We make research aircraft and sell them to university robotics labs through dealers, who also do the repairs. The labs want a four-rotor aircraft for camera navigation, flown indoors under motion capture.

1. It carries a forward camera, a downward camera and three tracking markers. We expect to sell 100 a year.
2. No more than 750 mm across with the rotors turning, and 550 mm high with its aerial.
3. Flying mass 1,400 g as equipped. Payload 500 g, including computer, cameras and markers. With all of it aboard, full thrust is at least 1.8 times the weight.
4. 15 minutes of hover per charge, on about 180 W at 11.1 V. The labs already own chargers for such packs.
5. The computer is a 64 x 70 mm board with M3 holes on 24 x 62 mm, for 9 to 14 V and 7 W, with USB.
6. The forward camera has a CS mount, an 80 degree lens and a case 44 wide, 34 high and 21 mm deep. The downward one has a 150 degree lens and a case of 44 x 34 x 9 mm.
7. The downward camera's sensor lies within 50 mm below the inertial sensor.
8. Markers are 30 mm reflective balls. The sides of their triangle are at least 250 mm long and differ by at least 50 mm.
9. Labs may later add two stereo cameras of 100 g each, 400 mm apart.
10. As equipped, it survives a landing on one leg at three times its weight, slanted so that about one weight acts sideways.
11. A dealer can change an arm, a motor or its electronics without soldering.
12. Parts and labour stay under 900 euros, without computer, cameras and lenses.
13. We are a small sheet and light-metal workshop with one assembler. We cannot work carbon laminate, and there is no money for moulds.

The designer's answer:

**What the aircraft must carry**

1. *Mass and loads.* The battery takes 400 g, motors and propellers 276 g, and computer, cameras and markers about 260 g. With frame, boards and wiring I estimate 1,590 g, to be weighed. A landing at three times that is 3 x 1.59 x 9.81 = 47 N on one leg, of which 15 N acts sideways. The whole payload at 3 g is 15 N on the decks.

**Four rotors inside 750 mm**

2. *Propellers of 10 inch on a 420 mm diagonal.* Tip to tip this is 674 mm, with 43 mm between neighbouring discs and 17 mm from disc to tower. Twelve-inch propellers would hover on less power. At the 750 mm limit, though, they leave only 10 mm between discs and about 4 mm to the tower.

3. *Arms in a plus.* Pitch and roll each belong to one pair of rotors, which suits labs that write their own control laws. A cross layout would open the forward view between two rotors. The front rotor stays in the picture, though I raise the lens axis to 251 mm, about 60 mm above the blades.

4. *Bought motors without gears.* I choose balanced 2212 outrunners of 920 rpm per volt, which cost less than motors of our own at this volume. Each rotor is to give 9 N at 7,600 rpm and 0.15 N m. Hover needs 3.9 N, so 7,600 x √(3.9/9) = 5,000 rpm and 0.065 N m, against 0.1 N m rated. Peak current is 0.15/0.0104 = 14.4 A each, or about 59 A for the aircraft with its electronics. That leaves almost nothing on the 60 A battery plug. The autopilot must hold it to short bursts, and if the plug runs hot in them, a bigger one is needed.

**A tower that plugs together**

5. *Flat plates with half laps.* Six decks slot into four upright columns. A stack on threaded spacers would need sixteen spacers, and a moulded hub needs a mould. Plates are phenolic laminate, which our router cuts: 2 mm thick, and 3 mm for the battery deck. Slots are 2.05 mm wide for 2 mm sheet, with a 1 mm lead-in at each mouth.

6. *Square aluminium arms, 12 x 12 x 1 mm.* A square tube lies flat between two core plates, where a round one would need clamps. At the plates' edge, thrust gives 9 N x 153 mm = 1.4 N m. Over the slotted section's 124 mm³ that is 11 MPa. A printed nylon plug fills the root, so that the core bolts don't crush the wall.

7. *Milled motor mounts.* A square spigot 22 mm long enters the arm and takes two M2.5 bolts. A shallow recess centres the motor.

**Seeing down and landing hard**

8. *Clear legs.* The fisheye's glass is 36 mm above the floor, lower than the columns' own feet at 44 mm, so legs must carry the aircraft. A ray 75 degrees off the axis reaches a leg's inner edge 16 mm above the floor. The legs' ends are therefore in the picture, and I make them of clear polycarbonate, 26 x 8 mm. The weakest section is at the top 12 mm hole: 15 N x 111 mm over 149 mm³ is 11 MPa, or about 13 MPa with the leg's deflection.

9. *Autopilot over the downward camera.* The camera is pressed against the battery deck by a foam-lined cradle. The autopilot hangs from the lower core plate, its underside 40 mm above the image sensor. Four gel dampers of 0.4 N/mm carry 28 g, which gives √(1,600/0.028)/2π = 38 Hz. Hover is at 83 Hz, so roughly a quarter of the vibration passes.

**Markers and stereo boom**

10. *Three beech rods.* One stands behind the forward camera, one lies along the top deck to the rear, and one runs under the left arm. The triangle's sides are 290, 370 and 432 mm. Balls on the motors would be simpler, but equal arms give two equal sides.

11. *A laminate tube across the top, 10 mm thick and 460 mm long.* Two printed clamps hold it 48 mm apart. One 100 g camera at 200 mm gives 2.9 N x 176 mm in a 3 g landing, or 9 MPa in the tube.

**Power and wiring**

12. *Battery in the lowest bay.* A 150 x 50 x 23 mm, 5 Ah pack slides in diagonally between two fences and under two straps. Sliding it also trims the balance.

13. *Plugs at every arm.* The power board's leads are soldered on the bench. Each controller sits on its arm in a sleeve, with an XT30 plug for supply, an MR30 for the motor and a small bus plug. The forward camera's cable is tied to the left column, away from the propeller. The downward camera's cable passes through a hole in the rear leg.

**How we make it**

- Columns, decks and core plates: routed from sheet. The cutter's offset is set to each batch, since the laps are push fits.
- Arms: sawn to 164 mm, slotted, drilled in a jig and anodised.
- Mounts: milled and anodised. Legs: routed.
- Plugs, feet, seats, guides, saddles, clamps, camera holders and balls: printed in PA12, which needs no mould.
- Power board, autopilot and motor controllers: FR4 circuit boards to our own layout.
- Boom, rods and heat sink: sawn from stock. Pad and cushion: cut from self-adhesive sheet.
- Motors, propellers, connectors, computer, cameras, battery and fasteners: bought.

**How it goes together**

1. Build each arm with plug, column, foot, leg, controller and motor. Fit out the decks on the bench.
2. Stand the front arm in a vise, motor down, and set the decks into its column.
3. Push the other arms home. Two bolts per arm go up through the lower decks into press nuts; tighten all eight at the end.
4. Plug in the controllers, slide in the autopilot and screw it on from below.
5. Fit forward camera, boom, markers and cables, then the battery and the propellers. The battery's plug goes in last.

To change an arm, take out the battery, unplug the controller and any USB cable that crosses the arm or its leg, free whatever is tied or glued to that arm and its column, undo its two core bolts and pull it outwards with its column. For this, as for fitting an arm, both its supply wires run on the same side of the column: astride it, their plug would trap it. The bus lead passes on the other side and has its own plug.

**Check against the brief**

- Width: met, 674 of 750 mm. Height: met, 471 of 550 mm at the aerial's tip.
- Mass 1,400 g: missed, about 1,590 g estimated. Aluminium arms with their mounts take about 128 g and the legs 116 g. Halving both would save only 122 of the 190 g too many, so I ask the buyer: can the labs accept this mass, and what the larger pack adds to it?
- Payload 500 g: the full load brings it to about 1,830 g. Thrust is then 36/18 = 2.0 times the weight, if each rotor gives its 9 N; to be tested. It falls to 1.8 times at 36/(1.8 x 9.81) = 2.04 kg, so the larger pack may add 200 g at most.
- 15 minutes at 180 W: missed with this pack, by estimate. It takes 45 of the pack's 55 Wh. The air alone needs 15.6 N x 5.6 m/s = 87 W, so the drive would have to be about half efficient. The pack must therefore exceed 5 Ah; its size follows from the measured hover power, and it adds mass. Whether it fits is still to be checked: the bay has 29 mm of height for pack and straps.
- Chargers: met by a standard three-cell pack with a balance lead.
- Computer: met; it sits on its four holes, behind a regulator that passes no more than 12 V.
- Cameras: both fit. The front rotor sweeps everything lower than about 16 degrees under the forward lens axis. I ask the buyer whether the labs can mask that, and the legs' ends in the downward picture. If not, the forward camera needs a taller bracket and the legs must stand farther out.
- Inertial sensor: met in height, 40 mm to the board with 50 allowed.
- Markers: the triangle is met; its shortest side is 290 mm (250 asked), and the sides differ by 62 mm at least (50 asked). The balls have only grey paint so far; a reflective coat must be chosen. The side ball lies under the left rotor, so cameras overhead see it through the blades. If they lose it, its rod must grow by 35 mm, which clears the disc at 707 mm overall.
- Stereo pair: there is room for 400 mm. Sag and vibration are to be tested.
- Hard landing: the leg is at 13 MPa, and under 26 at the hole's edge, far below polycarbonate's yield of about 60. The arm's slotted root also takes 15 N x 133 mm = 2 N m of twist, plus up to 45 N x 10 mm = 0.45 N m from the leg's offset, together about 2.4 N m; to be tested.
- Repair without soldering: met by the plugs, as long as spare motors are supplied with theirs fitted, and for the arms by supply wires that let the column out. The side marker's rod is glued to the left arm, though, and has to be cut free or replaced with it.
- Cost: not costed; parts and assembly hours must be priced against the 900 euros before release. Routed sheet, printed nylon and bought motors serve it.
- Vibration: on a rigid root an arm would ring somewhat above 100 Hz, by estimate. The laminate core lowers that, possibly onto the 83 Hz of hover. Propellers must stay balanced, and the first aircraft must be measured. If the two meet, the core plates must be stiffened.

**Open points**

Not yet in the model that follows:

- The larger pack: holds up release until its size is settled.
- The components on our own circuit boards, the computer's regulator among them: to be laid out before release.
- The marker balls' reflective coat: to be chosen before release.

The mass, and the rotor and legs in the cameras' pictures, wait for the buyer's answer.

design.py (build123d, millimetres) builds the pieces and their assembly, and ends with product, the parts list, where each made piece names the folder of its shop programs. Its other words: bodies: what moves as one, the first standing still; joins: how the copies of a body hold; joints: a tree, each at 0 in the pose drawn; cables: drawn only; order: each copy with the way it comes from, and how far; show: about six seconds of the product at work; carries: the load of its use; yearly: how many are made in a year; spec: the ratings, loads, sizes and flows of such a product; drives: what moves each axis; tools: tool points with their payload; balances: it walks, flies, swims or balances. Part 1 of 3:

FILE: design.py
"""Research quadrotor with a forward and a downward camera and three tracking markers.

The front arm points to -x and the aircraft's left arm to -y. Decks are drawn square, with u along the battery, and stand turned by 45 degrees.
"""

import math

from build123d import *


# Layout
ROTOR_R = 210
ARM_ANGLES = (180, 270, 0, 90)  # front, left, rear, right
BLADE_ANGLES = (60, -29, 85, 37)
SPINS = (-1, 1, -1, 1)  # seen from above: front and rear clockwise
DECK_TURN = 45
M3_CLEAR, M25_CLEAR, M3_WASHER = 3.2, 2.7, 0.5
TAPPING_PILOT = 2.3  # for 2.9 screws in nylon

# Arms: square tube, with a plug where the bolts squeeze it
ARM_Z = 133
ARM_W, ARM_WALL, ARM_CORNER = 12, 1, 1
ARM_ROOT, ARM_END = 24, 188
ARM_TOP, ARM_BOTTOM = ARM_Z + ARM_W / 2, ARM_Z - ARM_W / 2
CORE_BOLTS = (30, 41)
COLUMN_BOLT = 59
LEG_BOLTS = (82, 96)
MOUNT_BOLTS = (171, 182)
PLUG_W, PLUG_END, PLUG_BORE = ARM_W - 2 * ARM_WALL - 0.3, 103, 6.5  # glue fills the gap to the tube's bore
PLUG_NOSE, PLUG_TAPER = 3, 20  # stops on the tube's end and leads it in between the core plates
PRESS_NUT_D, PRESS_NUT_H, PRESS_SHANK_D, PRESS_SHANK_L, PRESS_HOLE = 5.6, 1.5, 4.24, 1.5, 4.2  # M3, knurled, for the core bolts

# Tower: routed plates that plug into each other by half laps
PLATE = 2
SLOT = PLATE + 0.05  # a push fit, set to each batch of sheet by the cutter's offset
COLUMN_IN, COLUMN_OUT, COLUMN_TOP = 47, 66, 230
COLUMN_KNEE = 60  # where it narrows to the toe
TOE_R, TOE_W, TOE_Z = 65, 8, 47
LAP_R, LAP_GAP, LAP_LEAD = 52, 0.55, 1  # the centre of a column's slot end, from there to the deck's, and the lead-in at each mouth; the flanks locate, the ends stay just clear
DECK_SIDE, DECK_TIP = 86, 57
BATTERY_DECK_Z, PILOT_DECK_Z, COMPUTER_DECK_Z, TOP_DECK_Z = 65.5, 98.5, 158, 223  # the battery's bay is 29 high
LOWER_CORE_Z, UPPER_CORE_Z = ARM_BOTTOM - PLATE, ARM_TOP
DECK_LEVELS = (PILOT_DECK_Z, LOWER_CORE_Z, UPPER_CORE_Z, COMPUTER_DECK_Z, TOP_DECK_Z)
ROOF_Z = TOP_DECK_Z + PLATE
DRIVER_HOLE = 6.5  # lets an M3 screw on its driver up through the lower decks
SIDE_WINDOW, SIDE_WINDOW_U = (15, 33), 31  # over the power board's screws and under the autopilot's
WINDOW_R = 3
TIE_HOLE = 3.2
TRAY_L, TRAY_W, TRAY_ROOT_R = 144, 54, 7
TRAY_T = 3  # the battery deck is thicker than the others, for hard landings
TRAY_WINDOW, TRAY_WINDOW_U = (20, 32), 56
FOOT_D, FOOT_H, FOOT_SOLE = 14, 10, 3

# Clear legs
LEG_T, LEG_W, LEG_TOP = 8, 26, ARM_TOP - 0.5
LEG_R = sum(LEG_BOLTS) / 2
LEG_HOLE, LEG_HOLE_FIRST, LEG_HOLE_PITCH, LEG_HOLES = 12, 15, 24, 5

# Motor mounts
MOUNT_D, MOUNT_T, MOUNT_RIM = 34, 4, 1
SPIGOT_W, SPIGOT_L, NECK_W, RELIEF_R = ARM_W - 2 * ARM_WALL - 0.2, 22, ARM_W + 2, 1.6  # the bolts draw the tube's walls onto the spigot
SPIGOT_BORE, SPIGOT_BORE_L = 6.5, 19
MOUNT_Z = ARM_Z - SPIGOT_W / 2
MOUNT_BORE, COUNTERSINK_D = 8, 6.8
MOTOR_Z = MOUNT_Z + MOUNT_T

# Motors: outrunners with 12 teeth and 14 magnets, bought balanced and with their adapters; heights from the mounting face
MOTOR_D = 28
BASE_D, BASE_T = 27.6, 5
BASE_SPACINGS = (16, 19)  # four M3, the usual cross of 28 mm motors
VENT_D, VENT_R, VENT_ANGLES = 5, 9.5, (0, 90, 270)
LEAD_NOTCH_W, LEAD_NOTCH_R = 8, 9.5
SHOULDER_D, TUBE_TOP = 10.6, 22.5
STATOR_D, STATOR_BORE, STACK_Z, STACK_H, TEETH, TOOTH_W = 22, 9, 8.5, 12, 12, 1.6
YOKE_R, TIP_T, COIL_END = 6, 1, 2
AIR_GAP, MAGNETS, MAGNET_ARC = 0.5, 14, 20
RING_Z, RING_H, RING_BORE = 5.6, 21, 26
CAP_Z, CAP_SPIGOT, CAP_T = RING_Z + RING_H, 2, 3
CAP_BOSS_D, CAP_BOSS_H, CAP_NOSE_D = 9, 5.4, 4.9
CAP_TOP = CAP_Z + CAP_T + CAP_BOSS_H
CAP_VENTS, CAP_VENT_D, CAP_VENT_R = 5, 7, 8.5
SHAFT_D, SHAFT_FOOT, SHAFT_TOP, SHAFT_PLAY = 3, -2.3, 46, 0.05
CLIP_D, CLIP_T = 6, 1.1  # washer and clip under the lower bearing
ADAPTER_Z, ADAPTER_D, ADAPTER_CONE = 35.5, 9, (45.5, 49.5)
PROP_SEAT_Z, STUD_D, STUD_TOP, STUD_THREAD = 51.5, 5, 67.5, 10.5  # M5
SPANNER, SPANNER_L = 8, 6  # flats that hold the adapter while its nut is tightened

# Propellers, 10 x 4.7 inch, bought balanced: radius, leading and trailing edge across, height of the leading edge, drop to the trailing edge, thickness, camber
HUB_D, HUB_H, HUB_BORE, HUB_DRAFT = 13, 7, 5.1, 1
BLADE_EDGE = 0.4
BLADE = (
    (3.5, 3.8, -3.8, 0, 0, 4.2, 0),
    (7, 3.8, -3.8, 0, 0, 4.2, 0),
    (14, 5, -4.2, 1.2, 3.6, 4, 0.1),
    (24, 7.5, -6, 2, 8, 3.5, 0.4),
    (36, 9, -10, 2.1, 9.6, 2.9, 0.8),
    (50, 10, -13.5, 2, 9, 2.4, 1),
    (66, 10.5, -15.5, 1.7, 7.4, 2.1, 1.1),
    (82, 10, -15, 1.4, 5.8, 1.8, 1),
    (97, 8.5, -13, 1.1, 4.2, 1.6, 0.8),
    (109, 6.8, -10.8, 0.8, 3, 1.4, 0.6),
    (118, 4.8, -8.4, 0.6, 2.1, 1.2, 0.4),
    (124, 2.6, -6, 0.4, 1.3, 1.1, 0.2),
    (127, 0.2, -3.6, 0.2, 0.6, 1, 0.1),
)

# Motor controllers, in shrink sleeve on top of the arms
ESC_R, ESC_ENDS, ESC_W, ESC_T = 132, (-40, 35.5), 15.5, 1
ESC_BELOW, ESC_ABOVE, SLEEVE_L, SLEEVE_T = 2, 1.8, 64, 0.3  # room for parts and for the sockets' clipped pins
SEAT_WALL = 0.8  # of the insulating channel that the board's bare edges rest on
ESC_Z = ARM_TOP + SLEEVE_T + SEAT_WALL + ESC_BELOW
ESC_LANE = 4.2  # pitch of the three half bridges
ESC_FEED_X, ESC_PHASE_X, PIN_HOLE = -28.4, 28.4, 1.9  # the sockets' pins
XT30, XT30_NOSE, XT30_GRIP, XT30_PITCH, XT30_REACH = (9, 10, 5), (6, 8.2, 3.6), 8, 5, 13.1  # the supply's socket and plug; reach from the pins to where they meet
MR30, MR30_NOSE, MR30_GRIP, MR30_PITCH, MR30_REACH = (11, 11.5, 5), (6, 9.7, 3.6), 4, 3.5, 8.1  # the motor's
ESC_TIES = (108, 154)
COLUMN_TIE_R, COLUMN_TIE_Z = 62, 184  # holds the forward camera's cable off the left propeller
BAND_R, BAND_L, BAND_T = 137.5, 53, 0.4
TIE_W, TIE_T, TIE_HEAD, TAG_W = 2.5, 0.8, (4.7, 3.2, 4.7), 4.8

# Boards; places are (u, v) on their decks
BOARD_T = 1.6
SPACER_M, SPACER_PITCH, SPACER_L, SPACER_STUD, SPACER_AF, SPACER_DEPTH = 3, 0.5, 6, 6, 5.5, 4.5  # brass standoffs
BOARD_HOLES = (24, 62)  # pitch of the computer's fixings
PILOT_SIZE, PILOT_EARS, PILOT_HOLES = (34, 84), (62, 34), (54, 26)  # it slides in between the columns, and its ends reach the deck's edges
DAMPER_D, DAMPER_WAIST, DAMPER_H, DAMPER_PLATE, STUD_L = 8, 6, 10, 0.8, 6  # 0.4 N/mm each; board and posts, 28 g, hang on them at 38 Hz, half the hover speed
POST_L = 10
PILOT_Z = LOWER_CORE_Z - DAMPER_H - POST_L - BOARD_T
PILOT_PORT_V = PILOT_SIZE[1] / 2 - 1
PILOT_PORTS = {"power": (11, -PILOT_PORT_V), "flight code": (0, -PILOT_PORT_V), "receiver": (-11, -PILOT_PORT_V), "serial": (-8, PILOT_PORT_V), "user code": (8, PILOT_PORT_V)}  # the sockets' mouths
POWER_SIZE, POWER_HOLES = (80, 34), (68, 26)
POWER_Z = UPPER_CORE_Z + PLATE + SPACER_L
FEED_R, FEED_GAP = 16, 3.2  # a controller's two wires leave the power board here, either side of its arm's axis
FEED_HOLE = 2.15  # for 16 AWG
PORT_V = 14.5  # the small leads are soldered in along the power board's long edges
BUS_PORT, POWER_PORTS = (25, PORT_V), {"pilot": (0, -PORT_V), "computer": (0, PORT_V)}
COMPUTER_SIZE, COMPUTER_CORNER = (64, 70), 7
COMPUTER_Z = COMPUTER_DECK_Z + PLATE + SPACER_L
COMPUTER_TOP = COMPUTER_Z + BOARD_T
USB_PORTS = ((180, 2), (0, 4), (0, 20.5))  # the edge and v of each: forward camera, stick, downward camera
USB_SHELL, USB_SOCKET, USB_GRIP = (12, 12, 4.5), (13, 14.5, 6.5), (24, 15, 7.5)  # USB-A
CHIP_AT, CHIP_SIZE = (0, 15), (22, 16, 2)
SINK_L, SINK_W, SINK_BASE, SINK_H, SINK_FIN, SINK_FINS = 32, 20, 2, 13, 1.2, 6
COMPUTER_PORTS = {"serial": (-29, -17, 0), "power": (0, 31.5, 90)}
CARD_AT, CARD_SIZE, CARD_RISE = (1, -13), (51, 30, 1), 12  # Mini PCI Express
CARD_HOLES = [(-22.6, v) for v in (-12.1, 12.1)]

# Battery: three lithium polymer cells, with an XT60 plug and a balance lead
BATTERY, BATTERY_R = (150, 50, 23), 3
BATTERY_TRIM = 6  # slid back along u, against the forward camera's weight
PAD, PAD_NOTCH, PAD_NOTCH_AT = (140, 46, 1), (16, 28), (50, 46)  # the notches leave the driver's holes open
GUIDE_GAP, GUIDE_FLAT, GUIDE_L, GUIDE_FLARE = BATTERY[1] + 1, 20, 48, 7.5  # two fences steer the pack to the middle
GUIDE_H, GUIDE_WALL, GUIDE_FLOOR, GUIDE_PEGS = 8, 1.6, 1, (-12, 12)
BALANCE_PLUG, BALANCE_AT = (7.5, 12.3, 4), (-76, 12, 97)  # JST XH, four ways
BATTERY_Z = BATTERY_DECK_Z + TRAY_T + PAD[2]
STRAP_U, STRAP_W, STRAP_T = 58, 16, 1.2
XT60, XT60_NOSE, XT60_GRIP, XT60_PITCH = (16, 15.6, 8.2), (7, 13.4, 6), 9, 7.2
XT60_U, XT60_HOLE = -POWER_SIZE[0] / 2 - 2, 2.7  # the socket's mouth, and its pins' holes
CONTACT_GRIP = 0.04  # by which a socket's springs pinch its plug

# Cameras
CAMERA_X, CAMERA_Z, CAMERA = -56, 232, (21, 44, 34)  # rear face, underside, case
LENS_RISE, CS_THREAD, CS_FLANGE, CS_FOCUS = 19, 25.4, 5, 12.5  # CS mount, 1 inch x 32
SENSOR_WINDOW = 9  # the light's way to a 1/3 inch sensor
LENS_COLLAR, LENS_L, LENS_D, LENS_BORE = 4, 35, 30, 14
CAMERA_SCREWS = [(-10, y) for y in (-12, 12)]
CAMERA_PORT = (-15, 23)  # mini-B: across, and above the underside
MINI_SHELL, MINI_GRIP = (6.5, 6.8, 3), (15, 10, 7)
BRACKET_BACK, BRACKET_FRONT, BRACKET_T = -35, -82, 3
BRACKET_SCREWS = [(-40, y) for y in (-9.5, 9.5)]
DOWN_CAMERA, DOWN_HOLDER, DOWN_PORT_X = (44, 34, 9), (17, 7), 10
DOWN_SENSOR = 2.5  # under the camera's back, and so 40 under the inertial chip
CRADLE_WALL, CRADLE_FLOOR, CRADLE_SCREW, CRADLE_LEDGE = 2, 1.5, 32, 4
CUSHION_T, CUSHION_FITTED = 3, 2  # foam that presses the camera's back against the deck
CRADLE_DEPTH = DOWN_CAMERA[2] + CUSHION_FITTED + CRADLE_FLOOR
CRADLE_EAR = CRADLE_DEPTH - CRADLE_FLOOR

# Boom across the tower
BOOM_X, BOOM_Z, BOOM_D, BOOM_WALL, BOOM_L = -27, 250, 10, 1, 460
CLAMP_Y, CLAMP, CLAMP_SLIT, CLAMP_SCREW_Z = 24, (16, 8, 37.5), 1.2, 33.5
CLAMP_FIXINGS, CLAMP_STEP = (-4, 4), 1  # the step under the bolt's head lets it reach through its lock nut

BALL_D, BALL_WALL, BALL_SOCKET = 30, 1.2, 12
ROD_D, ROD_PLAY = 6, 0.4
TOP_ROD_X, TOP_ROD_L, TOP_ROD_SOCKET = -48, 175, 14
REAR_ROD_AT, REAR_ROD_ANGLE, REAR_ROD_L, REAR_ROD_TIES = (-22, -2), -3.4, 198, (6, 62)
SIDE_ROD_R, SIDE_ROD_L, SIDE_ROD_TIES = 112, 205, (120, 176.5)
SADDLE, SADDLE_FLOOR = (8, 9, 3.2), 1  # a grooved seat under each tie
ROD_RISE = SADDLE_FLOOR + ROD_D / 2

# Receiver and USB stick
RECEIVER_AT, RECEIVER = (11, 27), (24, 28, 15)
AERIAL_AT, AERIAL_D, AERIAL_L, AERIAL_LEAN = (9, 3), 1.6, 230, 4
STICK_AT, STICK_ANGLE, STICK = (50, -60), 37, (56, 18, 8)
EXTENSION, STICK_NECK = (20, 16, 8), 8  # so much of the stick's metal shell stays bare
WRAP_AT, WRAP_ANGLE, WRAP_D, WRAP_L = (106, 73, 150), 172, 5, 34  # black sleeve on the white cable
EAR_W = 22  # carries the stick

UP = (Align.CENTER, Align.CENTER, Align.MIN)
DOWN = (Align.CENTER, Align.CENTER, Align.MAX)
AHEAD = (Align.MIN, Align.CENTER, Align.CENTER)
BEHIND = (Align.MAX, Align.CENTER, Align.CENTER)


def polar(r, angle):
    return r * math.cos(math.radians(angle)), r * math.sin(math.radians(angle))


def corners(pitch):
    return [(i * pitch[0] / 2, j * pitch[1] / 2) for i, j in ((1, 1), (-1, 1), (-1, -1), (1, -1))]


BASE_HOLES = [polar(BASE_SPACINGS[k % 2] / 2, 45 + 90 * k) for k in range(4)]
BASE_VENTS = [polar(VENT_R, angle) for angle in VENT_ANGLES]
FEED_PADS = [[tuple((Rot(0, 0, angle - DECK_TURN) * Pos(FEED_R, side * FEED_GAP)).position)[:2] for side in (-1, 1)] for angle in ARM_ANGLES]  # plus, minus
XT60_PINS = [(XT60_U + XT60[0] + 0.8, side * XT60_PITCH / 2) for side in (-1, 1)]  # minus, on the housing's chamfered side, and plus
REAR_ROD = Pos(*REAR_ROD_AT) * Rot(0, 0, REAR_ROD_ANGLE)
STICK_PLACE = Pos(*STICK_AT) * Rot(0, 0, STICK_ANGLE)


def taut(circles, grow=0):
    """The face inside a band drawn taut round circles (x, y, r), given anticlockwise."""
    ways = [math.atan2(b[1] - a[1], b[0] - a[0]) - math.acos((a[2] - b[2]) / math.dist(a[:2], b[:2])) for a, b in zip(circles, circles[1:] + circles[:1])]
    rim = lambda c, way: (c[0] + (c[2] + grow) * math.cos(way), c[1] + (c[2] + grow) * math.sin(way))
    edges = []
    for k, c in enumerate(circles):
        turn = (ways[k] - ways[k - 1]) % math.tau
        edges.append(Edge.make_three_point_arc(rim(c, ways[k - 1]), rim(c, ways[k] - turn / 2), rim(c, ways[k])))
        edges.append(Edge.make_line(rim(c, ways[k]), rim(circles[(k + 1) % len(circles)], ways[k])))
    return Face(Wire(edges))


def turned(points):
    """A half section (radius, height) in the XZ plane, to revolve about z."""
    return Face(Wire.make_polygon([(r, 0, z) for r, z in points]))


def stepped(start, steps):
    """Half section of a solid that grows downward from start in steps (diameter, length)."""
    points, z = [(0, start)], start
    for d, length in steps:
        points += [(d / 2, z), (d / 2, z - length)]
        z -= length
    return turned(points + [(0, z)])


# ---------------------------------------------------------------- frame


def make_arm():
    with BuildPart() as arm:
        with BuildSketch(Plane.YZ.offset(ARM_ROOT)):
            RectangleRounded(ARM_W, ARM_W, ARM_CORNER)
            Rectangle(ARM_W - 2 * ARM_WALL, ARM_W - 2 * ARM_WALL, mode=Mode.SUBTRACT)
        extrude(amount=ARM_END - ARM_ROOT)
        with BuildSketch():
            with Locations(((COLUMN_IN + COLUMN_OUT) / 2, 0)):
                SlotCenterToCenter(COLUMN_OUT - COLUMN_IN, SLOT)  # the column stands in it
            with Locations(*[(r, 0) for r in CORE_BOLTS]):
                Circle(M3_CLEAR / 2)
        extrude(amount=ARM_W, both=True, mode=Mode.SUBTRACT)
        with BuildSketch(Plane.XZ):
            with Locations(*[(r, 0) for r in (COLUMN_BOLT, *LEG_BOLTS)]):
                Circle(M3_CLEAR / 2)
            with Locations(*[(r, 0) for r in MOUNT_BOLTS]):
                Circle(M25_CLEAR / 2)
        extrude(amount=ARM_W, both=True, mode=Mode.SUBTRACT)
    return arm.part


def make_arm_plug():
    with BuildPart() as plug:
        with Locations((ARM_ROOT, 0, 0)):
            Box(PLUG_END - ARM_ROOT, PLUG_W, PLUG_W, align=AHEAD)
        chamfer(plug.faces().sort_by(Axis.X)[-1].edges(), 0.6)
        with BuildSketch(Plane.YZ.offset(ARM_ROOT)):
            Rectangle(ARM_W - 0.2, ARM_W - 0.2)
        extrude(amount=-PLUG_NOSE, taper=PLUG_TAPER)
        with BuildSketch(Plane.YZ):
            Circle(PLUG_BORE / 2)
        extrude(amount=PLUG_END, mode=Mode.SUBTRACT)
        with BuildSketch():
            with Locations(((COLUMN_IN + COLUMN_OUT) / 2, 0)):
                SlotCenterToCenter(COLUMN_OUT - COLUMN_IN, SLOT + 0.3)
            with Locations(*[(r, 0) for r in CORE_BOLTS]):
                Circle(M3_CLEAR / 2 + 0.1)
        extrude(amount=ARM_W, both=True, mode=Mode.SUBTRACT)
        with BuildSketch(Plane.XZ):
            with Locations(*[(r, 0) for r in (COLUMN_BOLT, *LEG_BOLTS)]):
                Circle(M3_CLEAR / 2 + 0.1)
        extrude(amount=ARM_W, both=True, mode=Mode.SUBTRACT)
    return plug.part


def half_lap(depth, width):
    """A slot from its mouth at the origin along x to the centre of its round end, with a lead-in on both sides."""
    flare = width / 2 + LAP_LEAD
    with BuildSketch() as lap:
        SlotCenterToCenter(2 * depth, width)
        Polygon((-1, -flare - 1), (LAP_LEAD, -width / 2), (LAP_LEAD, width / 2), (-1, flare + 1), align=None)
    return lap.sketch


def make_column():
    """Lies flat: x is the distance from the tower's axis, y the height."""
    toe_in, toe_out, ankle = TOE_R - TOE_W / 2, TOE_R + TOE_W / 2, TOE_Z + FOOT_H - FOOT_SOLE
    with BuildPart() as column:
        with BuildSketch() as outline:
            Polygon((COLUMN_IN, COLUMN_KNEE + 2), (toe_in, ankle + 1), (toe_in, TOE_Z), (toe_out, TOE_Z), (toe_out, COLUMN_KNEE), (COLUMN_OUT, COLUMN_KNEE + 20),
                    (COLUMN_OUT, COLUMN_TOP), (COLUMN_IN, COLUMN_TOP), align=None)
            fillet(outline.vertices(), 2)
            with Locations(*[(COLUMN_IN, z + PLATE / 2) for z in DECK_LEVELS]):
                add(half_lap(LAP_R - COLUMN_IN, SLOT), mode=Mode.SUBTRACT)
            with Locations((COLUMN_IN, BATTERY_DECK_Z + TRAY_T / 2)):
                add(half_lap(LAP_R - COLUMN_IN, SLOT + TRAY_T - PLATE), mode=Mode.SUBTRACT)
            with Locations((COLUMN_BOLT, ARM_Z)):
                Circle(M3_CLEAR / 2, mode=Mode.SUBTRACT)
        extrude(amount=PLATE)
    return column.part


def make_column_foot():
    with BuildPart() as foot:
        Cylinder(FOOT_D / 2, FOOT_H, align=UP)
        fillet(foot.edges().group_by(Axis.Z)[0], 3)
        fillet(foot.edges().group_by(Axis.Z)[-1], 1)
        with Locations((0, 0, FOOT_SOLE)):
            Box(TOE_W + 0.3, PLATE + 0.3, FOOT_H, align=UP, mode=Mode.SUBTRACT)
    return foot.part


def make_leg():
    """Lies flat: x across, y the height."""
    with BuildPart() as leg:
        with BuildSketch():
            RectangleRounded(LEG_W, LEG_TOP, 3, align=(Align.CENTER, Align.MIN))
            with Locations(*[(0, LEG_HOLE_FIRST + k * LEG_HOLE_PITCH) for k in range(LEG_HOLES)]):
                Circle(LEG_HOLE / 2, mode=Mode.SUBTRACT)
            with Locations(*[(r - LEG_R, ARM_Z) for r in LEG_BOLTS]):
                Circle(M3_CLEAR / 2 + 0.2, mode=Mode.SUBTRACT)
        extrude(amount=LEG_T)
    return leg.part


def deck_blank(turn=0):
    """The square that all decks share, with a half lap in each blunted corner."""
    with BuildSketch() as blank:
        Rectangle(DECK_SIDE, DECK_SIDE, rotation=turn)
        Rectangle(2 * DECK_TIP, 2 * DECK_TIP, rotation=turn + 45, mode=Mode.INTERSECT)
        fillet(blank.vertices(), 2)
        with PolarLocations(DECK_TIP, 4, turn + 45):
            add(half_lap(DECK_TIP - LAP_R - LAP_GAP, SLOT), rotation=180, mode=Mode.SUBTRACT)
    return blank.sketch


def core_bolt_places():
    return [polar(r, angle - DECK_TURN) for angle in ARM_ANGLES for r in CORE_BOLTS]


def core_windows():
    with BuildSketch() as windows:
        RectangleRounded(22, 22, WINDOW_R)
        with Locations((0, 28), (0, -28)):
            RectangleRounded(24, 14, WINDOW_R)
        with Locations((28, 0), (-28, 0)):
            RectangleRounded(14, 14, WINDOW_R)
    return windows.sketch


def make_upper_core_plate():
    with BuildPart() as plate:
        with BuildSketch():
            add(deck_blank())
            add(core_windows(), mode=Mode.SUBTRACT)
            with Locations(*core_bolt_places()):
                Circle(PRESS_HOLE / 2, mode=Mode.SUBTRACT)
            with Locations(*corners(POWER_HOLES)):
                Circle(M3_CLEAR / 2, mode=Mode.SUBTRACT)
        extrude(amount=PLATE)
    return plate.part


def make_lower_core_plate():
    stick, reach = Rot(0, 0, -DECK_TURN) * STICK_PLACE, STICK[1] / 2 + 6
    with BuildPart() as plate:
        with BuildSketch() as outline:
            add(deck_blank())
            with Locations(stick * Pos(0, -reach)):
                RectangleRounded(EAR_W, 60, WINDOW_R, align=(Align.CENTER, Align.MIN))
            fillet([v for v in outline.vertices() if abs(v.Y + DECK_SIDE / 2) < 0.01 and abs(v.X) < DECK_SIDE / 3], WINDOW_R)
            add(core_windows(), mode=Mode.SUBTRACT)
            with Locations(*core_bolt_places(), *corners(PILOT_HOLES)):
                Circle(M3_CLEAR / 2, mode=Mode.SUBTRACT)
            with Locations(*[stick * Pos(0, side * (STICK[1] + TIE_T) / 2) for side in (-1, 1)]):
                Circle(TIE_HOLE / 2, mode=Mode.SUBTRACT)
        extrude(amount=PLATE)
    return plate.part


def make_equipment_deck():
    with BuildPart() as deck:
        with BuildSketch():
            add(deck_blank())
            RectangleRounded(26, 44, WINDOW_R, mode=Mode.SUBTRACT)
            with Locations((SIDE_WINDOW_U, 0), (-SIDE_WINDOW_U, 0)):
                RectangleRounded(*SIDE_WINDOW, WINDOW_R, mode=Mode.SUBTRACT)
            with PolarLocations(sum(CORE_BOLTS) / 2, 4, 45):
                SlotCenterToCenter(CORE_BOLTS[1] - CORE_BOLTS[0], DRIVER_HOLE, mode=Mode.SUBTRACT)
            with Locations(*corners(BOARD_HOLES)):
                Circle(M3_CLEAR / 2, mode=Mode.SUBTRACT)
        extrude(amount=PLATE)
    return deck.part


def make_battery_deck():
    with BuildPart() as deck:
        with BuildSketch() as outline:
            add(deck_blank())
            RectangleRounded(TRAY_L, TRAY_W, WINDOW_R)
            fillet([v for v in outline.vertices() if abs(abs(v.X) - DECK_SIDE / 2) < 0.01 and abs(abs(v.Y) - TRAY_W / 2) < 0.01], TRAY_ROOT_R)
            with Locations((TRAY_WINDOW_U, 0), (-TRAY_WINDOW_U, 0)):
                RectangleRounded(*TRAY_WINDOW, WINDOW_R, mode=Mode.SUBTRACT)
            with Locations(*core_bolt_places(), *corners(PILOT_HOLES)):
                Circle(DRIVER_HOLE / 2, mode=Mode.SUBTRACT)
            with Locations(*[(u, side * CRADLE_SCREW) for u in (0, *GUIDE_PEGS) for side in (-1, 1)]):
                Circle(M3_CLEAR / 2, mode=Mode.SUBTRACT)
        extrude(amount=TRAY_T)
    return deck.part


def make_top_deck():
    """Drawn as it stands, corners on the axes."""
    with BuildPart() as deck:
        with BuildSketch():
            add(deck_blank(DECK_TURN))
            add(taut([(-10, -19, WINDOW_R), (-10, -34, WINDOW_R), (0, -44, WINDOW_R), (25, -19, WINDOW_R)]), mode=Mode.SUBTRACT)
            add(taut([(-10, 8, WINDOW_R), (-6, 8, WINDOW_R), (-6, 36, WINDOW_R), (-10, 32, WINDOW_R)]), mode=Mode.SUBTRACT)
            with Locations(*BRACKET_SCREWS, *[(BOOM_X + x, side * CLAMP_Y) for side in (-1, 1) for x in CLAMP_FIXINGS]):
                Circle(M3_CLEAR / 2, mode=Mode.SUBTRACT)
            with Locations(*[REAR_ROD * Pos(x, side * (SADDLE[1] + TIE_T) / 2) for x in REAR_ROD_TIES for side in (-1, 1)]):
                Circle(TIE_HOLE / 2, mode=Mode.SUBTRACT)
        extrude(amount=PLATE)
    return deck.part


def mount_outline():
    """Disc, neck and spigot from above; the motor's axis is the origin and the arm lies toward -x."""
    with BuildSketch() as outline:
        Circle(MOUNT_D / 2)
        Rectangle(ROTOR_R - ARM_END, NECK_W, align=(Align.MAX, Align.CENTER))
        fillet([v for v in outline.vertices() if abs(math.hypot(v.X, v.Y) - MOUNT_D / 2) < 0.01 and v.X < 0], 3.5)
        Rectangle(ROTOR_R - ARM_END + SPIGOT_L, SPIGOT_W, align=(Align.MAX, Align.CENTER))
        chamfer(outline.vertices().group_by(Axis.X)[0], 1)
        with Locations(*[(ARM_END - ROTOR_R - RELIEF_R, side * SPIGOT_W / 2) for side in (-1, 1)]):
            Circle(RELIEF_R, mode=Mode.SUBTRACT)  # lets the tube's end reach the shoulder
    return outline.sketch


def make_motor_mount():
    with BuildPart() as mount:
        extrude(mount_outline(), amount=SPIGOT_W)
        with Locations((ARM_END - ROTOR_R, 0, MOUNT_T + MOUNT_RIM)):
            Box(2 * MOUNT_D, 2 * MOUNT_D, SPIGOT_W, align=(Align.MIN, Align.CENTER, Align.MIN), mode=Mode.SUBTRACT)
        with Locations((0, 0, MOUNT_T)):
            Cylinder(BASE_D / 2 + 0.05, SPIGOT_W, align=UP, mode=Mode.SUBTRACT)  # centres the motor
        Hole(MOUNT_BORE / 2)
        with Locations(*BASE_VENTS):
            Hole(VENT_D / 2)
        with Locations(*[Location((x, y, 0), (180, 0, 0)) for x, y in BASE_HOLES]):
            CounterSinkHole(M3_CLEAR / 2, COUNTERSINK_D / 2, counter_sink_angle=90)
        with BuildSketch(Plane.XZ):
            with Locations(*[(r - ROTOR_R, SPIGOT_W / 2) for r in MOUNT_BOLTS]):
                Circle(M25_CLEAR / 2)
        extrude(amount=ARM_W, both=True, mode=Mode.SUBTRACT)
        with Locations(Pos(ARM_END - ROTOR_R - SPIGOT_L, 0, SPIGOT_W / 2) * Rot(0, 90, 0)):
            Cylinder(SPIGOT_BORE / 2, SPIGOT_BORE_L, align=UP, mode=Mode.SUBTRACT)
            with Locations((0, 0, SPIGOT_BORE_L)):
                Cone(SPIGOT_BORE / 2, 0, 0.3 * SPIGOT_BORE, align=UP, mode=Mode.SUBTRACT)
    return mount.part


# ---------------------------------------------------------------- motors and propellers


def make_motor_base():
    """Its tube holds two ball bearings, which are drawn as a plain bore."""
    bore, tube = (SHAFT_D + SHAFT_PLAY) / 2, STATOR_BORE / 2
    with BuildPart() as base:
        revolve(turned([(bore, 0), (BASE_D / 2 - 0.4, 0), (BASE_D / 2, 0.4), (BASE_D / 2, BASE_T), (SHOULDER_D / 2, BASE_T), (SHOULDER_D / 2, STACK_Z), (tube, STACK_Z),
                        (tube, TUBE_TOP), (bore, TUBE_TOP)]), Axis.Z)
        with BuildSketch():
            with Locations(*BASE_HOLES):
                Circle(1.5)  # M3
            with Locations(*BASE_VENTS):
                Circle(VENT_D / 2)
            with Locations((-BASE_D / 2, 0)):
                SlotCenterToCenter(BASE_D - 2 * LEAD_NOTCH_R, LEAD_NOTCH_W)  # the three leads leave here
        extrude(amount=BASE_T, mode=Mode.SUBTRACT)
    return base.part


def make_stator_stack():
    with BuildPart() as stack:
        with BuildSketch():
            Circle(STATOR_D / 2)
            Circle(STATOR_D / 2 - TIP_T, mode=Mode.SUBTRACT)
            with PolarLocations(STATOR_D / 2, TEETH, 180 / TEETH):
                Rectangle(4 * TIP_T, 1.2, mode=Mode.SUBTRACT)
            with PolarLocations(0, TEETH):
                Rectangle(STATOR_D / 2 - TIP_T / 2, TOOTH_W, align=(Align.MIN, Align.CENTER))
            Circle(YOKE_R)
            Circle(STATOR_BORE / 2, mode=Mode.SUBTRACT)
        extrude(amount=STACK_H)
    return stack.part


def make_stator_winding():
    inner, outer, slope = YOKE_R + 0.2, STATOR_D / 2 - TIP_T - 0.4, math.tan(math.pi / TEETH)
    with BuildPart() as coil:
        with BuildSketch(Plane.YZ.offset(inner)):
            RectangleRounded(2 * inner * slope - 0.3, STACK_H + 1.4 * COIL_END, 1.2)
        with BuildSketch(Plane.YZ.offset(outer)):
            RectangleRounded(2 * outer * slope - 0.3, STACK_H + 2 * COIL_END, 2)
        loft()
        Box(STATOR_D, TOOTH_W, STACK_H, mode=Mode.SUBTRACT)
    with BuildPart() as winding:
        with Locations((0, 0, STACK_H / 2)):
            with PolarLocations(0, TEETH):
                add(coil.part)
        revolve(turned([(inner - 0.3, -0.9), (inner + 1, -0.9), (inner + 1, -0.2), (inner - 0.3, -0.2)]), Axis.Z)  # the wire from coil to coil
    return winding.part


def make_flux_ring():
    """With its magnets."""
    inner, outer, low = STATOR_D / 2 + AIR_GAP, RING_BORE / 2, STACK_Z - RING_Z
    with BuildPart() as magnet:
        revolve(turned([(inner, low), (outer + 0.5, low), (outer + 0.5, low + STACK_H), (inner, low + STACK_H)]), Axis.Z, MAGNET_ARC)
    with BuildPart() as ring:
        Cylinder(MOTOR_D / 2, RING_H, align=UP)
        Hole(outer)
        with PolarLocations(0, MAGNETS):
            add(magnet.part)
    return ring.part


def make_bell_cap():
    """Its nose stands over the upper bearing's inner ring."""
    bore, spigot, rim, boss, nose = SHAFT_D / 2, RING_BORE / 2, MOTOR_D / 2, CAP_BOSS_D / 2, CAP_NOSE_D / 2
    under, top = CAP_Z - CAP_SPIGOT, CAP_Z + CAP_T
    with BuildPart() as cap:
        revolve(turned([(bore, TUBE_TOP + SHAFT_PLAY), (nose, TUBE_TOP + SHAFT_PLAY), (nose, under), (spigot, under), (spigot, CAP_Z), (rim, CAP_Z),
                        (rim, top - 1), (rim - 1, top), (boss, top), (boss, CAP_TOP - 0.4), (boss - 0.4, CAP_TOP), (bore, CAP_TOP)]), Axis.Z)
        with PolarLocations(CAP_VENT_R, CAP_VENTS, 180 / CAP_VENTS):
            Cylinder(CAP_VENT_D / 2, CAP_TOP, align=UP, mode=Mode.SUBTRACT)
    return cap.part


def make_shaft():
    with BuildPart() as shaft:
        revolve(stepped(SHAFT_TOP, [(SHAFT_D, SHAFT_TOP + SHAFT_PLAY), (CLIP_D, CLIP_T), (SHAFT_D, -SHAFT_FOOT - CLIP_T - SHAFT_PLAY)]), Axis.Z)
        chamfer(shaft.edges().group_by(Axis.Z)[0], 0.3)
    return shaft.part


def make_propeller_adapter():
    body, seat, stud, bore = ADAPTER_D / 2, HUB_D / 2, STUD_D / 2, SHAFT_D / 2
    with BuildPart() as adapter:
        revolve(turned([(bore, ADAPTER_Z), (body - 0.4, ADAPTER_Z), (body, ADAPTER_Z + 0.4), (body, ADAPTER_CONE[0]), (seat, ADAPTER_CONE[1]), (seat, PROP_SEAT_Z), (stud, PROP_SEAT_Z),
                        (stud, STUD_TOP - 0.6), (stud - 0.6, STUD_TOP), (0, STUD_TOP), (0, SHAFT_TOP), (bore, SHAFT_TOP)]), Axis.Z)
        with Locations(*[(0, side * (SPANNER / 2 + 1), ADAPTER_Z) for side in (-1, 1)]):
            Box(ADAPTER_D, 2, SPANNER_L, align=UP, mode=Mode.SUBTRACT)
    return adapter.part


def camber_line(station, share):
    """The point of a blade's middle surface at this share of the chord, from the leading edge."""
    r, lead, trail, high, drop, _, camber = station
    return Vector(r, lead + (trail - lead) * share, high - drop * share + 4 * camber * share * (1 - share))


def blade_section(station):
    shares = (0, 0.05, 0.15, 0.33, 0.55, 0.78, 1)
    half = lambda s: Vector(0, 0, BLADE_EDGE / 2 + (station[5] - BLADE_EDGE) * 1.3 * math.sqrt(s) * (1 - s))
    upper, lower = ([camber_line(station, s) + half(s) * side for s in shares] for side in (1, -1))
    return Wire([Edge.make_spline(upper, parameters=shares), Edge.make_line(upper[-1], lower[-1]),
                 Edge.make_spline(lower[::-1], parameters=[1 - s for s in shares[::-1]]), Edge.make_line(lower[0], upper[0])])


def make_anticlockwise_propeller():
    """Turns anticlockwise, seen from above. The hub's bore fits the adapter's 5 mm stud."""
    lean = HUB_H / 2 * math.tan(math.radians(HUB_DRAFT))
    blade = Solid.make_loft([blade_section(station) for station in BLADE])
    with BuildPart() as propeller:
        revolve(turned([(HUB_BORE / 2, 0), (HUB_BORE / 2 + lean, -HUB_H / 2), (HUB_D / 2 - lean, -HUB_H / 2), (HUB_D / 2, 0), (HUB_D / 2 - lean, HUB_H / 2), (HUB_BORE / 2 + lean, HUB_H / 2)]).rotate(Axis.Z, 90), Axis.Z)
        with PolarLocations(0, 2):
            add(blade)
    return propeller.part


def make_clockwise_propeller():
    """Turns clockwise."""
    left = make_anticlockwise_propeller()
    with BuildPart() as propeller:
        mirror(left, Plane.XZ)
    return propeller.part


# ---------------------------------------------------------------- boards


def make_motor_controller():
    with BuildPart() as board:
        with BuildSketch():
            with Locations((sum(ESC_ENDS) / 2, 0)):
                RectangleRounded(ESC_ENDS[1] - ESC_ENDS[0], ESC_W, 1)
            with Locations(*[(ESC_FEED_X, k * XT30_PITCH / 2) for k in (-1, 1)], *[(ESC_PHASE_X, k * MR30_PITCH) for k in (-1, 0, 1)]):
                Circle(PIN_HOLE / 2, mode=Mode.SUBTRACT)
        extrude(amount=ESC_T)
    return board.part


def make_controller_seat():
    """Lies under the board inside the sleeve: it takes the ties' pull, and keeps the solder joints off the metal arm."""
    with BuildPart() as seat:
        with BuildSketch(Plane.YZ) as section:
            Rectangle(ESC_W - 0.2, SEAT_WALL + ESC_BELOW, align=(Align.CENTER, Align.MIN))
            fillet(section.vertices().group_by(Axis.Y)[0], 0.6)
            with Locations((0, SEAT_WALL)):
                Rectangle(ESC_W - 0.2 - 2 * SEAT_WALL, ESC_BELOW, align=(Align.CENTER, Align.MIN), mode=Mode.SUBTRACT)
        extrude(amount=SLEEVE_L / 2, both=True)
    return seat.part


def make_power_board():
    with BuildPart() as board:
        with BuildSketch():
            RectangleRounded(*POWER_SIZE, 2)
            for d, places in ((M3_CLEAR, corners(POWER_HOLES)), (XT60_HOLE, XT60_PINS), (FEED_HOLE, [pad for pair in FEED_PADS for pad in pair])):
                with Locations(*places):
                    Circle(d / 2, mode=Mode.SUBTRACT)
        extrude(amount=BOARD_T)
    return board.part


def make_autopilot():
    with BuildPart() as board:
        with BuildSketch() as outline:
            Rectangle(*PILOT_SIZE)
            Rectangle(*PILOT_EARS)
            fillet(outline.vertices(), 1.5)
            with Locations(*corners(PILOT_HOLES)):
                Circle(M3_CLEAR / 2, mode=Mode.SUBTRACT)
        extrude(amount=BOARD_T)
    return board.part


def make_computer():
    """The bare board, with the post that holds the wireless card."""
    with BuildPart() as board:
        with BuildSketch() as outline:
            Rectangle(*COMPUTER_SIZE)
            chamfer(outline.vertices(), COMPUTER_CORNER)
            with Locations(*corners(BOARD_HOLES)):
                Circle(M3_CLEAR / 2, mode=Mode.SUBTRACT)
        extrude(amount=BOARD_T)
        with Locations(*[(CARD_AT[0] + u, CARD_AT[1] + v, BOARD_T) for u, v in CARD_HOLES if v < 0]):
            Cylinder(2.25, CARD_RISE, align=UP)
            with Locations((0, 0, CARD_RISE)):
                Cylinder(1.25, 6, align=DOWN, mode=Mode.SUBTRACT)  # M2.5
    return board.part


def block(size, corner=0.3):
    with BuildPart() as body:
        with BuildSketch():
            RectangleRounded(size[0], size[1], corner)
        extrude(amount=size[2])
    return body.part


def make_processor():
    return block(CHIP_SIZE)


def make_memory_chip():
    return block((9, 12, 1.2))


def make_capacitor():
    return block((3.5, 2.8, 1.9))


def make_edge_connector():
    with BuildPart() as housing:
        Box(5, 16, 4.5, align=UP)
        with Locations((0, 0, 1.5)):
            Box(3, 14, 4, align=UP, mode=Mode.SUBTRACT)
    return housing.part


def make_card_socket():
    """Mini PCI Express socket on a riser; the card's edge lies in its mouth at -x."""
    with BuildPart() as socket:
        Box(6, 14, CARD_RISE - 2, align=UP)
        with Locations((0, 0, CARD_RISE - 2)):
            Box(6, CARD_SIZE[1], 5, align=UP)
        with Locations((0, 0, CARD_RISE)):
            Box(6, CARD_SIZE[1] - 4, CARD_SIZE[2], align=(Align.MAX, Align.CENTER, Align.MIN), mode=Mode.SUBTRACT)
    return socket.part


def make_wireless_card():
    with BuildPart() as card:
        with BuildSketch():
            Rectangle(CARD_SIZE[0], CARD_SIZE[1] - 4.2)
            with Locations((-1.75, 0)):
                RectangleRounded(CARD_SIZE[0] - 3.5, CARD_SIZE[1], 1)
            with Locations(*CARD_HOLES):
                Circle(M25_CLEAR / 2, mode=Mode.SUBTRACT)
        extrude(amount=CARD_SIZE[2])
        with Locations((2, 0, CARD_SIZE[2])):
            Box(28, 22, 1.4, align=UP)  # screening can
    return card.part


def sink_profile():
    pitch, points = (SINK_W - SINK_FIN) / (SINK_FINS - 1), [(-SINK_W / 2, 0), (SINK_W / 2, 0)]
    for k in range(SINK_FINS):
        y = SINK_W / 2 - k * pitch
        points += [(y, SINK_BASE), (y, SINK_H), (y - SINK_FIN, SINK_H), (y - SINK_FIN, SINK_BASE)]
    return points[:2] + points[3:-1]


def make_heat_sink():
    with BuildPart() as sink:
        with BuildSketch(Plane.YZ):
            Polygon(*sink_profile(), align=None)
        extrude(amount=SINK_L / 2, both=True)
    return sink.part


def mouth(size):
    return size[0], size[1], size[2] - CONTACT_GRIP


def make_usb_socket():
    """USB-A; its mouth is the origin and faces +x."""
    with BuildPart() as socket:
        Box(*USB_SOCKET, align=BEHIND)
        fillet(socket.edges().filter_by(Axis.X), 0.6)
        Box(*mouth(USB_SHELL), align=BEHIND, mode=Mode.SUBTRACT)
    return socket.part


def moulded_plug(shell, grip, tail, cable):
    """The shell points to -x from the origin; grip and strain relief lie toward +x."""
    with BuildPart() as plug:
        Box(*grip, align=AHEAD)
        fillet(plug.edges().filter_by(Axis.X), 2)
        with Locations(Plane.YZ.offset(grip[0])):
            Cone(grip[2] / 2 - 0.4, cable / 2 + 0.4, tail, align=UP)
        Box(*shell, align=BEHIND)
    return plug.part


def make_usb_plug():
    return moulded_plug(USB_SHELL, USB_GRIP, 4, 3.5)


def make_mini_plug():
    return moulded_plug(MINI_SHELL, MINI_GRIP, 3, 3.5)


def make_usb_stick():
    with BuildPart() as stick:
        Box(*STICK)
        fillet(stick.edges().filter_by(Axis.Z).group_by(Axis.X)[0], 4)
        fillet(stick.faces().filter_by(Axis.Z).edges(), 1.5)
    return stick.part


def make_stick_shell():
    with BuildPart() as shell:
        Box(STICK_NECK + USB_SHELL[0], *USB_SHELL[1:], align=AHEAD)
    return shell.part


def make_extension_socket():
    with BuildPart() as socket:
        Box(*EXTENSION, align=AHEAD)
        fillet(socket.edges().filter_by(Axis.X), 2)
        with BuildSketch(Plane.YZ.offset(EXTENSION[0])):
            RectangleRounded(EXTENSION[1] - 1, EXTENSION[2] - 1, 2)
        with BuildSketch(Plane.YZ.offset(EXTENSION[0] + 12)):
            RectangleRounded(5, 5, 2)
        loft()
        Box(*mouth(USB_SHELL), align=AHEAD, mode=Mode.SUBTRACT)
    return socket.part


def make_ferrite():
    with BuildPart() as sleeve:
        Cylinder(4, 32, rotation=(0, 90, 0))
        fillet(sleeve.edges().filter_by(GeomType.CIRCLE), 1.5)
        Cylinder(1.75, 32, rotation=(0, 90, 0), mode=Mode.SUBTRACT)
    return sleeve.part


def make_cable_wrap():
    with BuildPart() as sleeve:
        Cylinder(WRAP_D / 2, WRAP_L, rotation=(0, 90, 0))
        Cylinder(USB_D / 2, WRAP_L, rotation=(0, 90, 0), mode=Mode.SUBTRACT)
    return sleeve.part


def make_film_aerial():
    return block((12, 30, 0.8), 1)


def make_receiver():
    with BuildPart() as case:
        Box(*RECEIVER, align=UP)
        fillet(case.edges().filter_by(Axis.Z), 2)
        fillet(case.edges().group_by(Axis.Z)[-1], 1)
        with Locations((*AERIAL_AT, RECEIVER[2])):
            Cylinder(2.5, 4, align=UP)
        with Locations(Pos(*AERIAL_AT, RECEIVER[2]) * Rot(0, -AERIAL_LEAN, 0)):
            Cylinder(AERIAL_D / 2, 10, align=UP, mode=Mode.SUBTRACT)
        with Locations((0, -RECEIVER[1] / 2, 9)):
            Box(16, 3, 4, mode=Mode.SUBTRACT)  # servo sockets
    return case.part


def make_aerial():
    with BuildPart() as whip:
        Cylinder(AERIAL_D / 2, AERIAL_L, align=UP)
        with Locations((0, 0, AERIAL_L)):
            Sphere(1.5)
    return whip.part


# ---------------------------------------------------------------- battery and power plugs


def make_battery():
    with BuildPart() as pack:
        Box(*BATTERY, align=UP)
        fillet(pack.edges(), BATTERY_R)
    return pack.part


def make_battery_pad():
    with BuildPart() as pad:
        with BuildSketch():
            RectangleRounded(*PAD[:2], 3)
            with Locations(*corners(PAD_NOTCH_AT)):
                RectangleRounded(*PAD_NOTCH, 3, mode=Mode.SUBTRACT)
        extrude(amount=PAD[2])
    return pad.part


def make_battery_guide():
    """A fence with a ramp at each end. It stands on two pegs, and traps the nut of the camera cradle's bolt."""
    face, back = GUIDE_GAP / 2, CRADLE_SCREW + 4.5
    fence = [(-GUIDE_L / 2, face + GUIDE_FLARE), (-GUIDE_FLAT / 2, face), (GUIDE_FLAT / 2, face), (GUIDE_L / 2, face + GUIDE_FLARE)]
    with BuildPart() as guide:
        with BuildSketch():
            Polygon(*fence, (GUIDE_L / 2, back), (-GUIDE_L / 2, back), align=None)
        extrude(amount=GUIDE_FLOOR)
        with BuildSketch() as wall:
            Polygon(*fence, *[(u, v + GUIDE_WALL) for u, v in fence[::-1]], align=None)
            fillet([v for v in wall.vertices() if abs(v.X) < GUIDE_FLAT], 6)
        extrude(amount=GUIDE_H)
        with Locations((0, CRADLE_SCREW)):
            Cylinder(4.4, GUIDE_FLOOR + 2.5, align=UP)
            Hole(M3_CLEAR / 2 + 0.1)
        with BuildSketch(Plane.XY.offset(GUIDE_FLOOR)):
            with Locations((0, CRADLE_SCREW)):
                RegularPolygon(2.9, 6, major_radius=False)
        extrude(amount=GUIDE_H, mode=Mode.SUBTRACT)
        with Locations(*[(u, CRADLE_SCREW) for u in GUIDE_PEGS]):
            Cylinder(M3_CLEAR / 2 - 0.15, TRAY_T - 0.5, align=DOWN)
        chamfer(guide.edges().group_by(Axis.Z)[0], 0.4)
    return guide.part


def keyed(size, side, align):
    """A block along x whose two edges on that side of y are chamfered: the minus side of an XT connector."""
    with BuildPart() as body:
        Box(*size, align=align)
        chamfer(body.edges().filter_by(Axis.X).group_by(Axis.Y)[side > 0], size[2] / 5)
    return body.part


def shrouded(size, nose, side):
    """The half with pins; its mouth is the origin and faces -x."""
    with BuildPart() as half:
        add(keyed(size, side, AHEAD))
        add(keyed(mouth(nose), side, AHEAD), mode=Mode.SUBTRACT)
    return half.part


def nosed(size, nose, grip, side):
    """The half on the live side, with sunk contacts; its nose points to +x from the origin."""
    with BuildPart() as half:
        add(keyed((grip, *size[1:]), side, BEHIND))
        add(keyed(nose, side, AHEAD))
    return half.part


def make_battery_socket():
    return shrouded(XT60, XT60_NOSE, -1)


def make_battery_plug():
    return nosed(XT60, XT60_NOSE, XT60_GRIP, -1)


def make_feed_socket():
    return shrouded(XT30, XT30_NOSE, 1)


def make_feed_plug():
    return nosed(XT30, XT30_NOSE, XT30_GRIP, 1)


def make_phase_socket():
    return nosed(MR30, MR30_NOSE, MR30_GRIP, 1)


def make_phase_plug():
    return shrouded(MR30, MR30_NOSE, 1)


def make_balance_plug():
    with BuildPart() as plug:
        Box(*BALANCE_PLUG)
        with Locations(*[(0, side * 3.75, BALANCE_PLUG[2] / 2) for side in (-1, 1)]):
            Box(BALANCE_PLUG[0], 0.8, 0.7, align=UP)  # keys
    return plug.part


# ---------------------------------------------------------------- cameras, boom and markers


def make_forward_camera():
    """The origin is the middle of the rear face's lower edge; it looks toward -x."""
    with BuildPart() as case:
        Box(*CAMERA, align=(Align.MAX, Align.CENTER, Align.MIN))
        fillet(case.edges().filter_by(Axis.X), 2)
        with BuildSketch(Plane.YZ * Pos(0, CAMERA[2] / 2, -5)):  # seam of the rear cover
            Rectangle(CAMERA[1] + 2, CAMERA[2] + 2)
            RectangleRounded(CAMERA[1] - 0.6, CAMERA[2] - 0.6, 1.7, mode=Mode.SUBTRACT)
        extrude(amount=0.4, mode=Mode.SUBTRACT)
        with Locations(Pos(-CAMERA[0], 0, LENS_RISE) * Rot(0, -90, 0)):
            Cylinder(14, CS_FLANGE, align=UP)
            Cylinder(CS_THREAD / 2, CS_FLANGE, align=UP, mode=Mode.SUBTRACT)
            Cylinder(SENSOR_WINDOW / 2, CS_FOCUS - CS_FLANGE, align=DOWN, mode=Mode.SUBTRACT)
        with Locations(*CAMERA_SCREWS):
            Cylinder(1.5, 6, align=UP, mode=Mode.SUBTRACT)  # M3
        with Locations((0, *CAMERA_PORT)):
            Box(*mouth(MINI_SHELL), align=BEHIND, mode=Mode.SUBTRACT)
    return case.part


def make_lens_collar():
    """The lens looks toward -z; its flange is the origin."""
    with BuildPart() as collar:
        revolve(stepped(4, [(CS_THREAD, 4), (LENS_D - 1, LENS_COLLAR)]), Axis.Z)
        Hole(LENS_BORE / 2)
    return collar.part

def make_lens_barrel():
    core, front = LENS_D - 2, -LENS_COLLAR - LENS_L
    with BuildPart() as barrel:
        revolve(stepped(-LENS_COLLAR, [(core, 2), (LENS_D, 9), (core, 7), (LENS_D, 9), (core, 2), (LENS_D, LENS_L - 29)]), Axis.Z)
        with Locations((0, 0, front)):
            Cone(LENS_D / 2 - 1.5, 9, 4, align=UP, mode=Mode.SUBTRACT)
        Hole(LENS_BORE / 2)
        for z, angle in ((-LENS_COLLAR - 6.5, 200), (-LENS_COLLAR - 22.5, 280)):  # iris and focus rings, ribbed, each with its locking screw
            with Locations((0, 0, z)):
                with PolarLocations(LENS_D / 2, 24):
                    Box(0.8, 1.2, 9, mode=Mode.SUBTRACT)
            with Locations(Pos(0, 0, z) * Rot(0, 0, angle) * Rot(0, 90, 0)):
                Cylinder(1.8, LENS_D / 2 + 5, align=UP)
    return barrel.part


def glass_dome(radius, rise):
    with BuildPart() as glass:
        with BuildSketch(Plane.XZ):
            with BuildLine():
                Polyline((0, -rise), (0, 0), (radius, 0))
                RadiusArc((radius, 0), (0, -rise), (radius**2 + rise**2) / (2 * rise))
            make_face()
        revolve(axis=Axis.Z)
    return glass.part


def make_lens_glass():
    return glass_dome(8.5, 2.5)


def make_camera_bracket():
    """Stands on the top deck astride the front column; carries the camera and the upright rod."""
    high = CAMERA_Z - ROOF_Z
    with BuildPart() as bracket:
        with BuildSketch():
            add(taut([(BRACKET_BACK - 4, -10, 4), (BRACKET_BACK - 4, 10, 4), (CAMERA_X, 14, 4), (CAMERA_X, -14, 4)]))
        extrude(amount=BRACKET_T)
        with BuildSketch():
            with Locations(((BRACKET_FRONT + TOP_ROD_X) / 2, 0)):
                RectangleRounded(TOP_ROD_X - BRACKET_FRONT, CAMERA[1] - 4, 3)
        extrude(amount=high)
        with Locations((TOP_ROD_X, 0)):
            Cylinder(ROD_D / 2 + 2.5, high + TOP_ROD_SOCKET, align=UP)
        with Locations((TOP_ROD_X, 0, high)):
            Cylinder((ROD_D + ROD_PLAY) / 2, TOP_ROD_SOCKET, align=UP, mode=Mode.SUBTRACT)
        chamfer(bracket.edges().group_by(Axis.Z)[-1], 0.5)
        with Locations((0.3 - COLUMN_IN, 0)):
            Box(COLUMN_OUT, PLATE + 0.3, COLUMN_TOP - ROOF_Z + 0.3, align=(Align.MAX, Align.CENTER, Align.MIN), mode=Mode.SUBTRACT)
        with Locations(*BRACKET_SCREWS):
            Hole(M3_CLEAR / 2 + 0.1)
        with Locations(*[Location((CAMERA_X + x, y, 0), (180, 0, 0)) for x, y in CAMERA_SCREWS]):
            CounterBoreHole(M3_CLEAR / 2 + 0.1, 3.8, high - BRACKET_T)
    return bracket.part


def make_down_camera():
    """Its back is the origin; it looks toward -z through an M12 x 0.5 holder."""
    with BuildPart() as case:
        Box(*DOWN_CAMERA, align=DOWN)
        fillet(case.edges().filter_by(Axis.Z), 2)
        with Locations((0, 0, -DOWN_CAMERA[2])):
            Cylinder(DOWN_HOLDER[0] / 2, DOWN_HOLDER[1], align=DOWN)
            Cylinder(6, DOWN_HOLDER[1], align=DOWN, mode=Mode.SUBTRACT)
            Cylinder(SENSOR_WINDOW / 2, DOWN_CAMERA[2] - DOWN_SENSOR, align=UP, mode=Mode.SUBTRACT)
        with Locations(Pos(DOWN_PORT_X, -DOWN_CAMERA[1] / 2, -DOWN_CAMERA[2] / 2) * Rot(0, 0, -90)):
            Box(*mouth(MINI_SHELL), align=BEHIND, mode=Mode.SUBTRACT)
    return case.part


def make_fisheye():
    with BuildPart() as lens:
        revolve(stepped(6, [(12, 6), (16, 5), (20, 5)]), Axis.Z)
        Hole(SENSOR_WINDOW / 2)
    return lens.part


def make_fisheye_glass():
    return glass_dome(8, 3.5)


def make_camera_cradle():
    """Holds the downward camera against the battery deck."""
    with BuildPart() as cradle:
        with BuildSketch():
            RectangleRounded(DOWN_CAMERA[0] + 2 * CRADLE_WALL + 0.4, DOWN_CAMERA[1] + 2 * CRADLE_WALL + 0.4, 4)
        extrude(amount=-CRADLE_DEPTH)
        with BuildSketch():
            SlotCenterToCenter(2 * CRADLE_SCREW, 9, rotation=90 + DECK_TURN)
        extrude(amount=-CRADLE_EAR)
        with BuildSketch():
            RectangleRounded(DOWN_CAMERA[0] + 0.4, DOWN_CAMERA[1] + 0.4, 2)
            with Locations((DOWN_PORT_X, -DOWN_CAMERA[1] / 2)):
                Rectangle(MINI_GRIP[1] + 2, 10)
        extrude(amount=CRADLE_FLOOR - CRADLE_DEPTH, mode=Mode.SUBTRACT)
        with BuildSketch():
            RectangleRounded(DOWN_CAMERA[0] - 2 * CRADLE_LEDGE, DOWN_CAMERA[1] - 2 * CRADLE_LEDGE, WINDOW_R)
            with PolarLocations(CRADLE_SCREW, 2, 90 + DECK_TURN):
                Circle(M3_CLEAR / 2 + 0.1)
        extrude(amount=-CRADLE_DEPTH, mode=Mode.SUBTRACT)
    return cradle.part


def make_camera_cushion():
    """Drawn as cut: the camera sinks a third of the way in."""
    with BuildPart() as cushion:
        with BuildSketch():
            RectangleRounded(*DOWN_CAMERA[:2], 2)
            RectangleRounded(DOWN_CAMERA[0] - 2 * CRADLE_LEDGE, DOWN_CAMERA[1] - 2 * CRADLE_LEDGE, WINDOW_R, mode=Mode.SUBTRACT)
        extrude(amount=CUSHION_T)
    return cushion.part


def make_boom():
    with BuildPart() as boom:
        Cylinder(BOOM_D / 2, BOOM_L)
        Hole(BOOM_D / 2 - BOOM_WALL)
    return boom.part


def make_boom_clamp():
    with BuildPart() as clamp:
        with BuildSketch(Plane.XZ) as side:
            Rectangle(CLAMP[0], CLAMP[2], align=(Align.CENTER, Align.MIN))
            fillet(side.vertices().group_by(Axis.Y)[-1], 0.8)
            with Locations((0, BOOM_Z - ROOF_Z)):
                Circle(BOOM_D / 2 + 0.03, mode=Mode.SUBTRACT)
                Rectangle(CLAMP_SLIT, CLAMP[2], align=(Align.CENTER, Align.MIN), mode=Mode.SUBTRACT)
            with Locations((0, 14)):
                SlotOverall(10, 5, mode=Mode.SUBTRACT)
        extrude(amount=CLAMP[1] / 2, both=True)
        with Locations(Plane.YZ * Pos(0, CLAMP_SCREW_Z)):
            Cylinder(M3_CLEAR / 2 + 0.1, CLAMP[0], mode=Mode.SUBTRACT)
        with Locations((CLAMP[0] / 2, 0, CLAMP_SCREW_Z - 3.2)):
            Box(2 * CLAMP_STEP, CLAMP[1], CLAMP[0], align=UP, mode=Mode.SUBTRACT)
        with Locations(*[(x, 0) for x in CLAMP_FIXINGS]):
            Cylinder(TAPPING_PILOT / 2, 9, align=UP, mode=Mode.SUBTRACT)
    return clamp.part


def dowel(length):
    with BuildPart() as rod:
        Cylinder(ROD_D / 2, length, align=UP)
    return rod.part


def make_top_rod():
    return dowel(TOP_ROD_L)


def make_rear_rod():
    return dowel(REAR_ROD_L)


def make_side_rod():
    return dowel(SIDE_ROD_L)


def make_rod_saddle():
    groove = ROD_D / 2 + 0.05
    with BuildPart() as saddle:
        with BuildSketch(Plane.YZ) as section:
            Rectangle(*SADDLE[1:], align=(Align.CENTER, Align.MIN))
            fillet(section.vertices().group_by(Axis.Y)[-1], 0.5)
            with Locations((0, SADDLE_FLOOR + groove)):
                Circle(groove, mode=Mode.SUBTRACT)
        extrude(amount=SADDLE[0] / 2, both=True)
    return saddle.part


def make_marker_ball():
    """A thin shell with a socket from below; the powder leaves through the socket's floor."""
    bore, floor = (ROD_D + ROD_PLAY) / 2, BALL_SOCKET - BALL_D / 2
    with BuildPart() as ball:
        with BuildSketch(Plane.XZ):
            Circle(BALL_D / 2)
            Circle(BALL_D / 2 - BALL_WALL, mode=Mode.SUBTRACT)
            Polygon((0, 0.7 - BALL_D / 2), (bore + BALL_WALL, 0.7 - BALL_D / 2), (bore + BALL_WALL, floor + BALL_WALL), (0, floor + BALL_WALL), align=None)
            Polygon((0, -BALL_D), (bore, -BALL_D), (bore, floor), (2.1, floor), (2.1, 0), (0, 0), align=None, mode=Mode.SUBTRACT)
            Rectangle(BALL_D, 2 * BALL_D, align=(Align.MIN, Align.CENTER), mode=Mode.INTERSECT)
        revolve(axis=Axis.Z)
    return ball.part
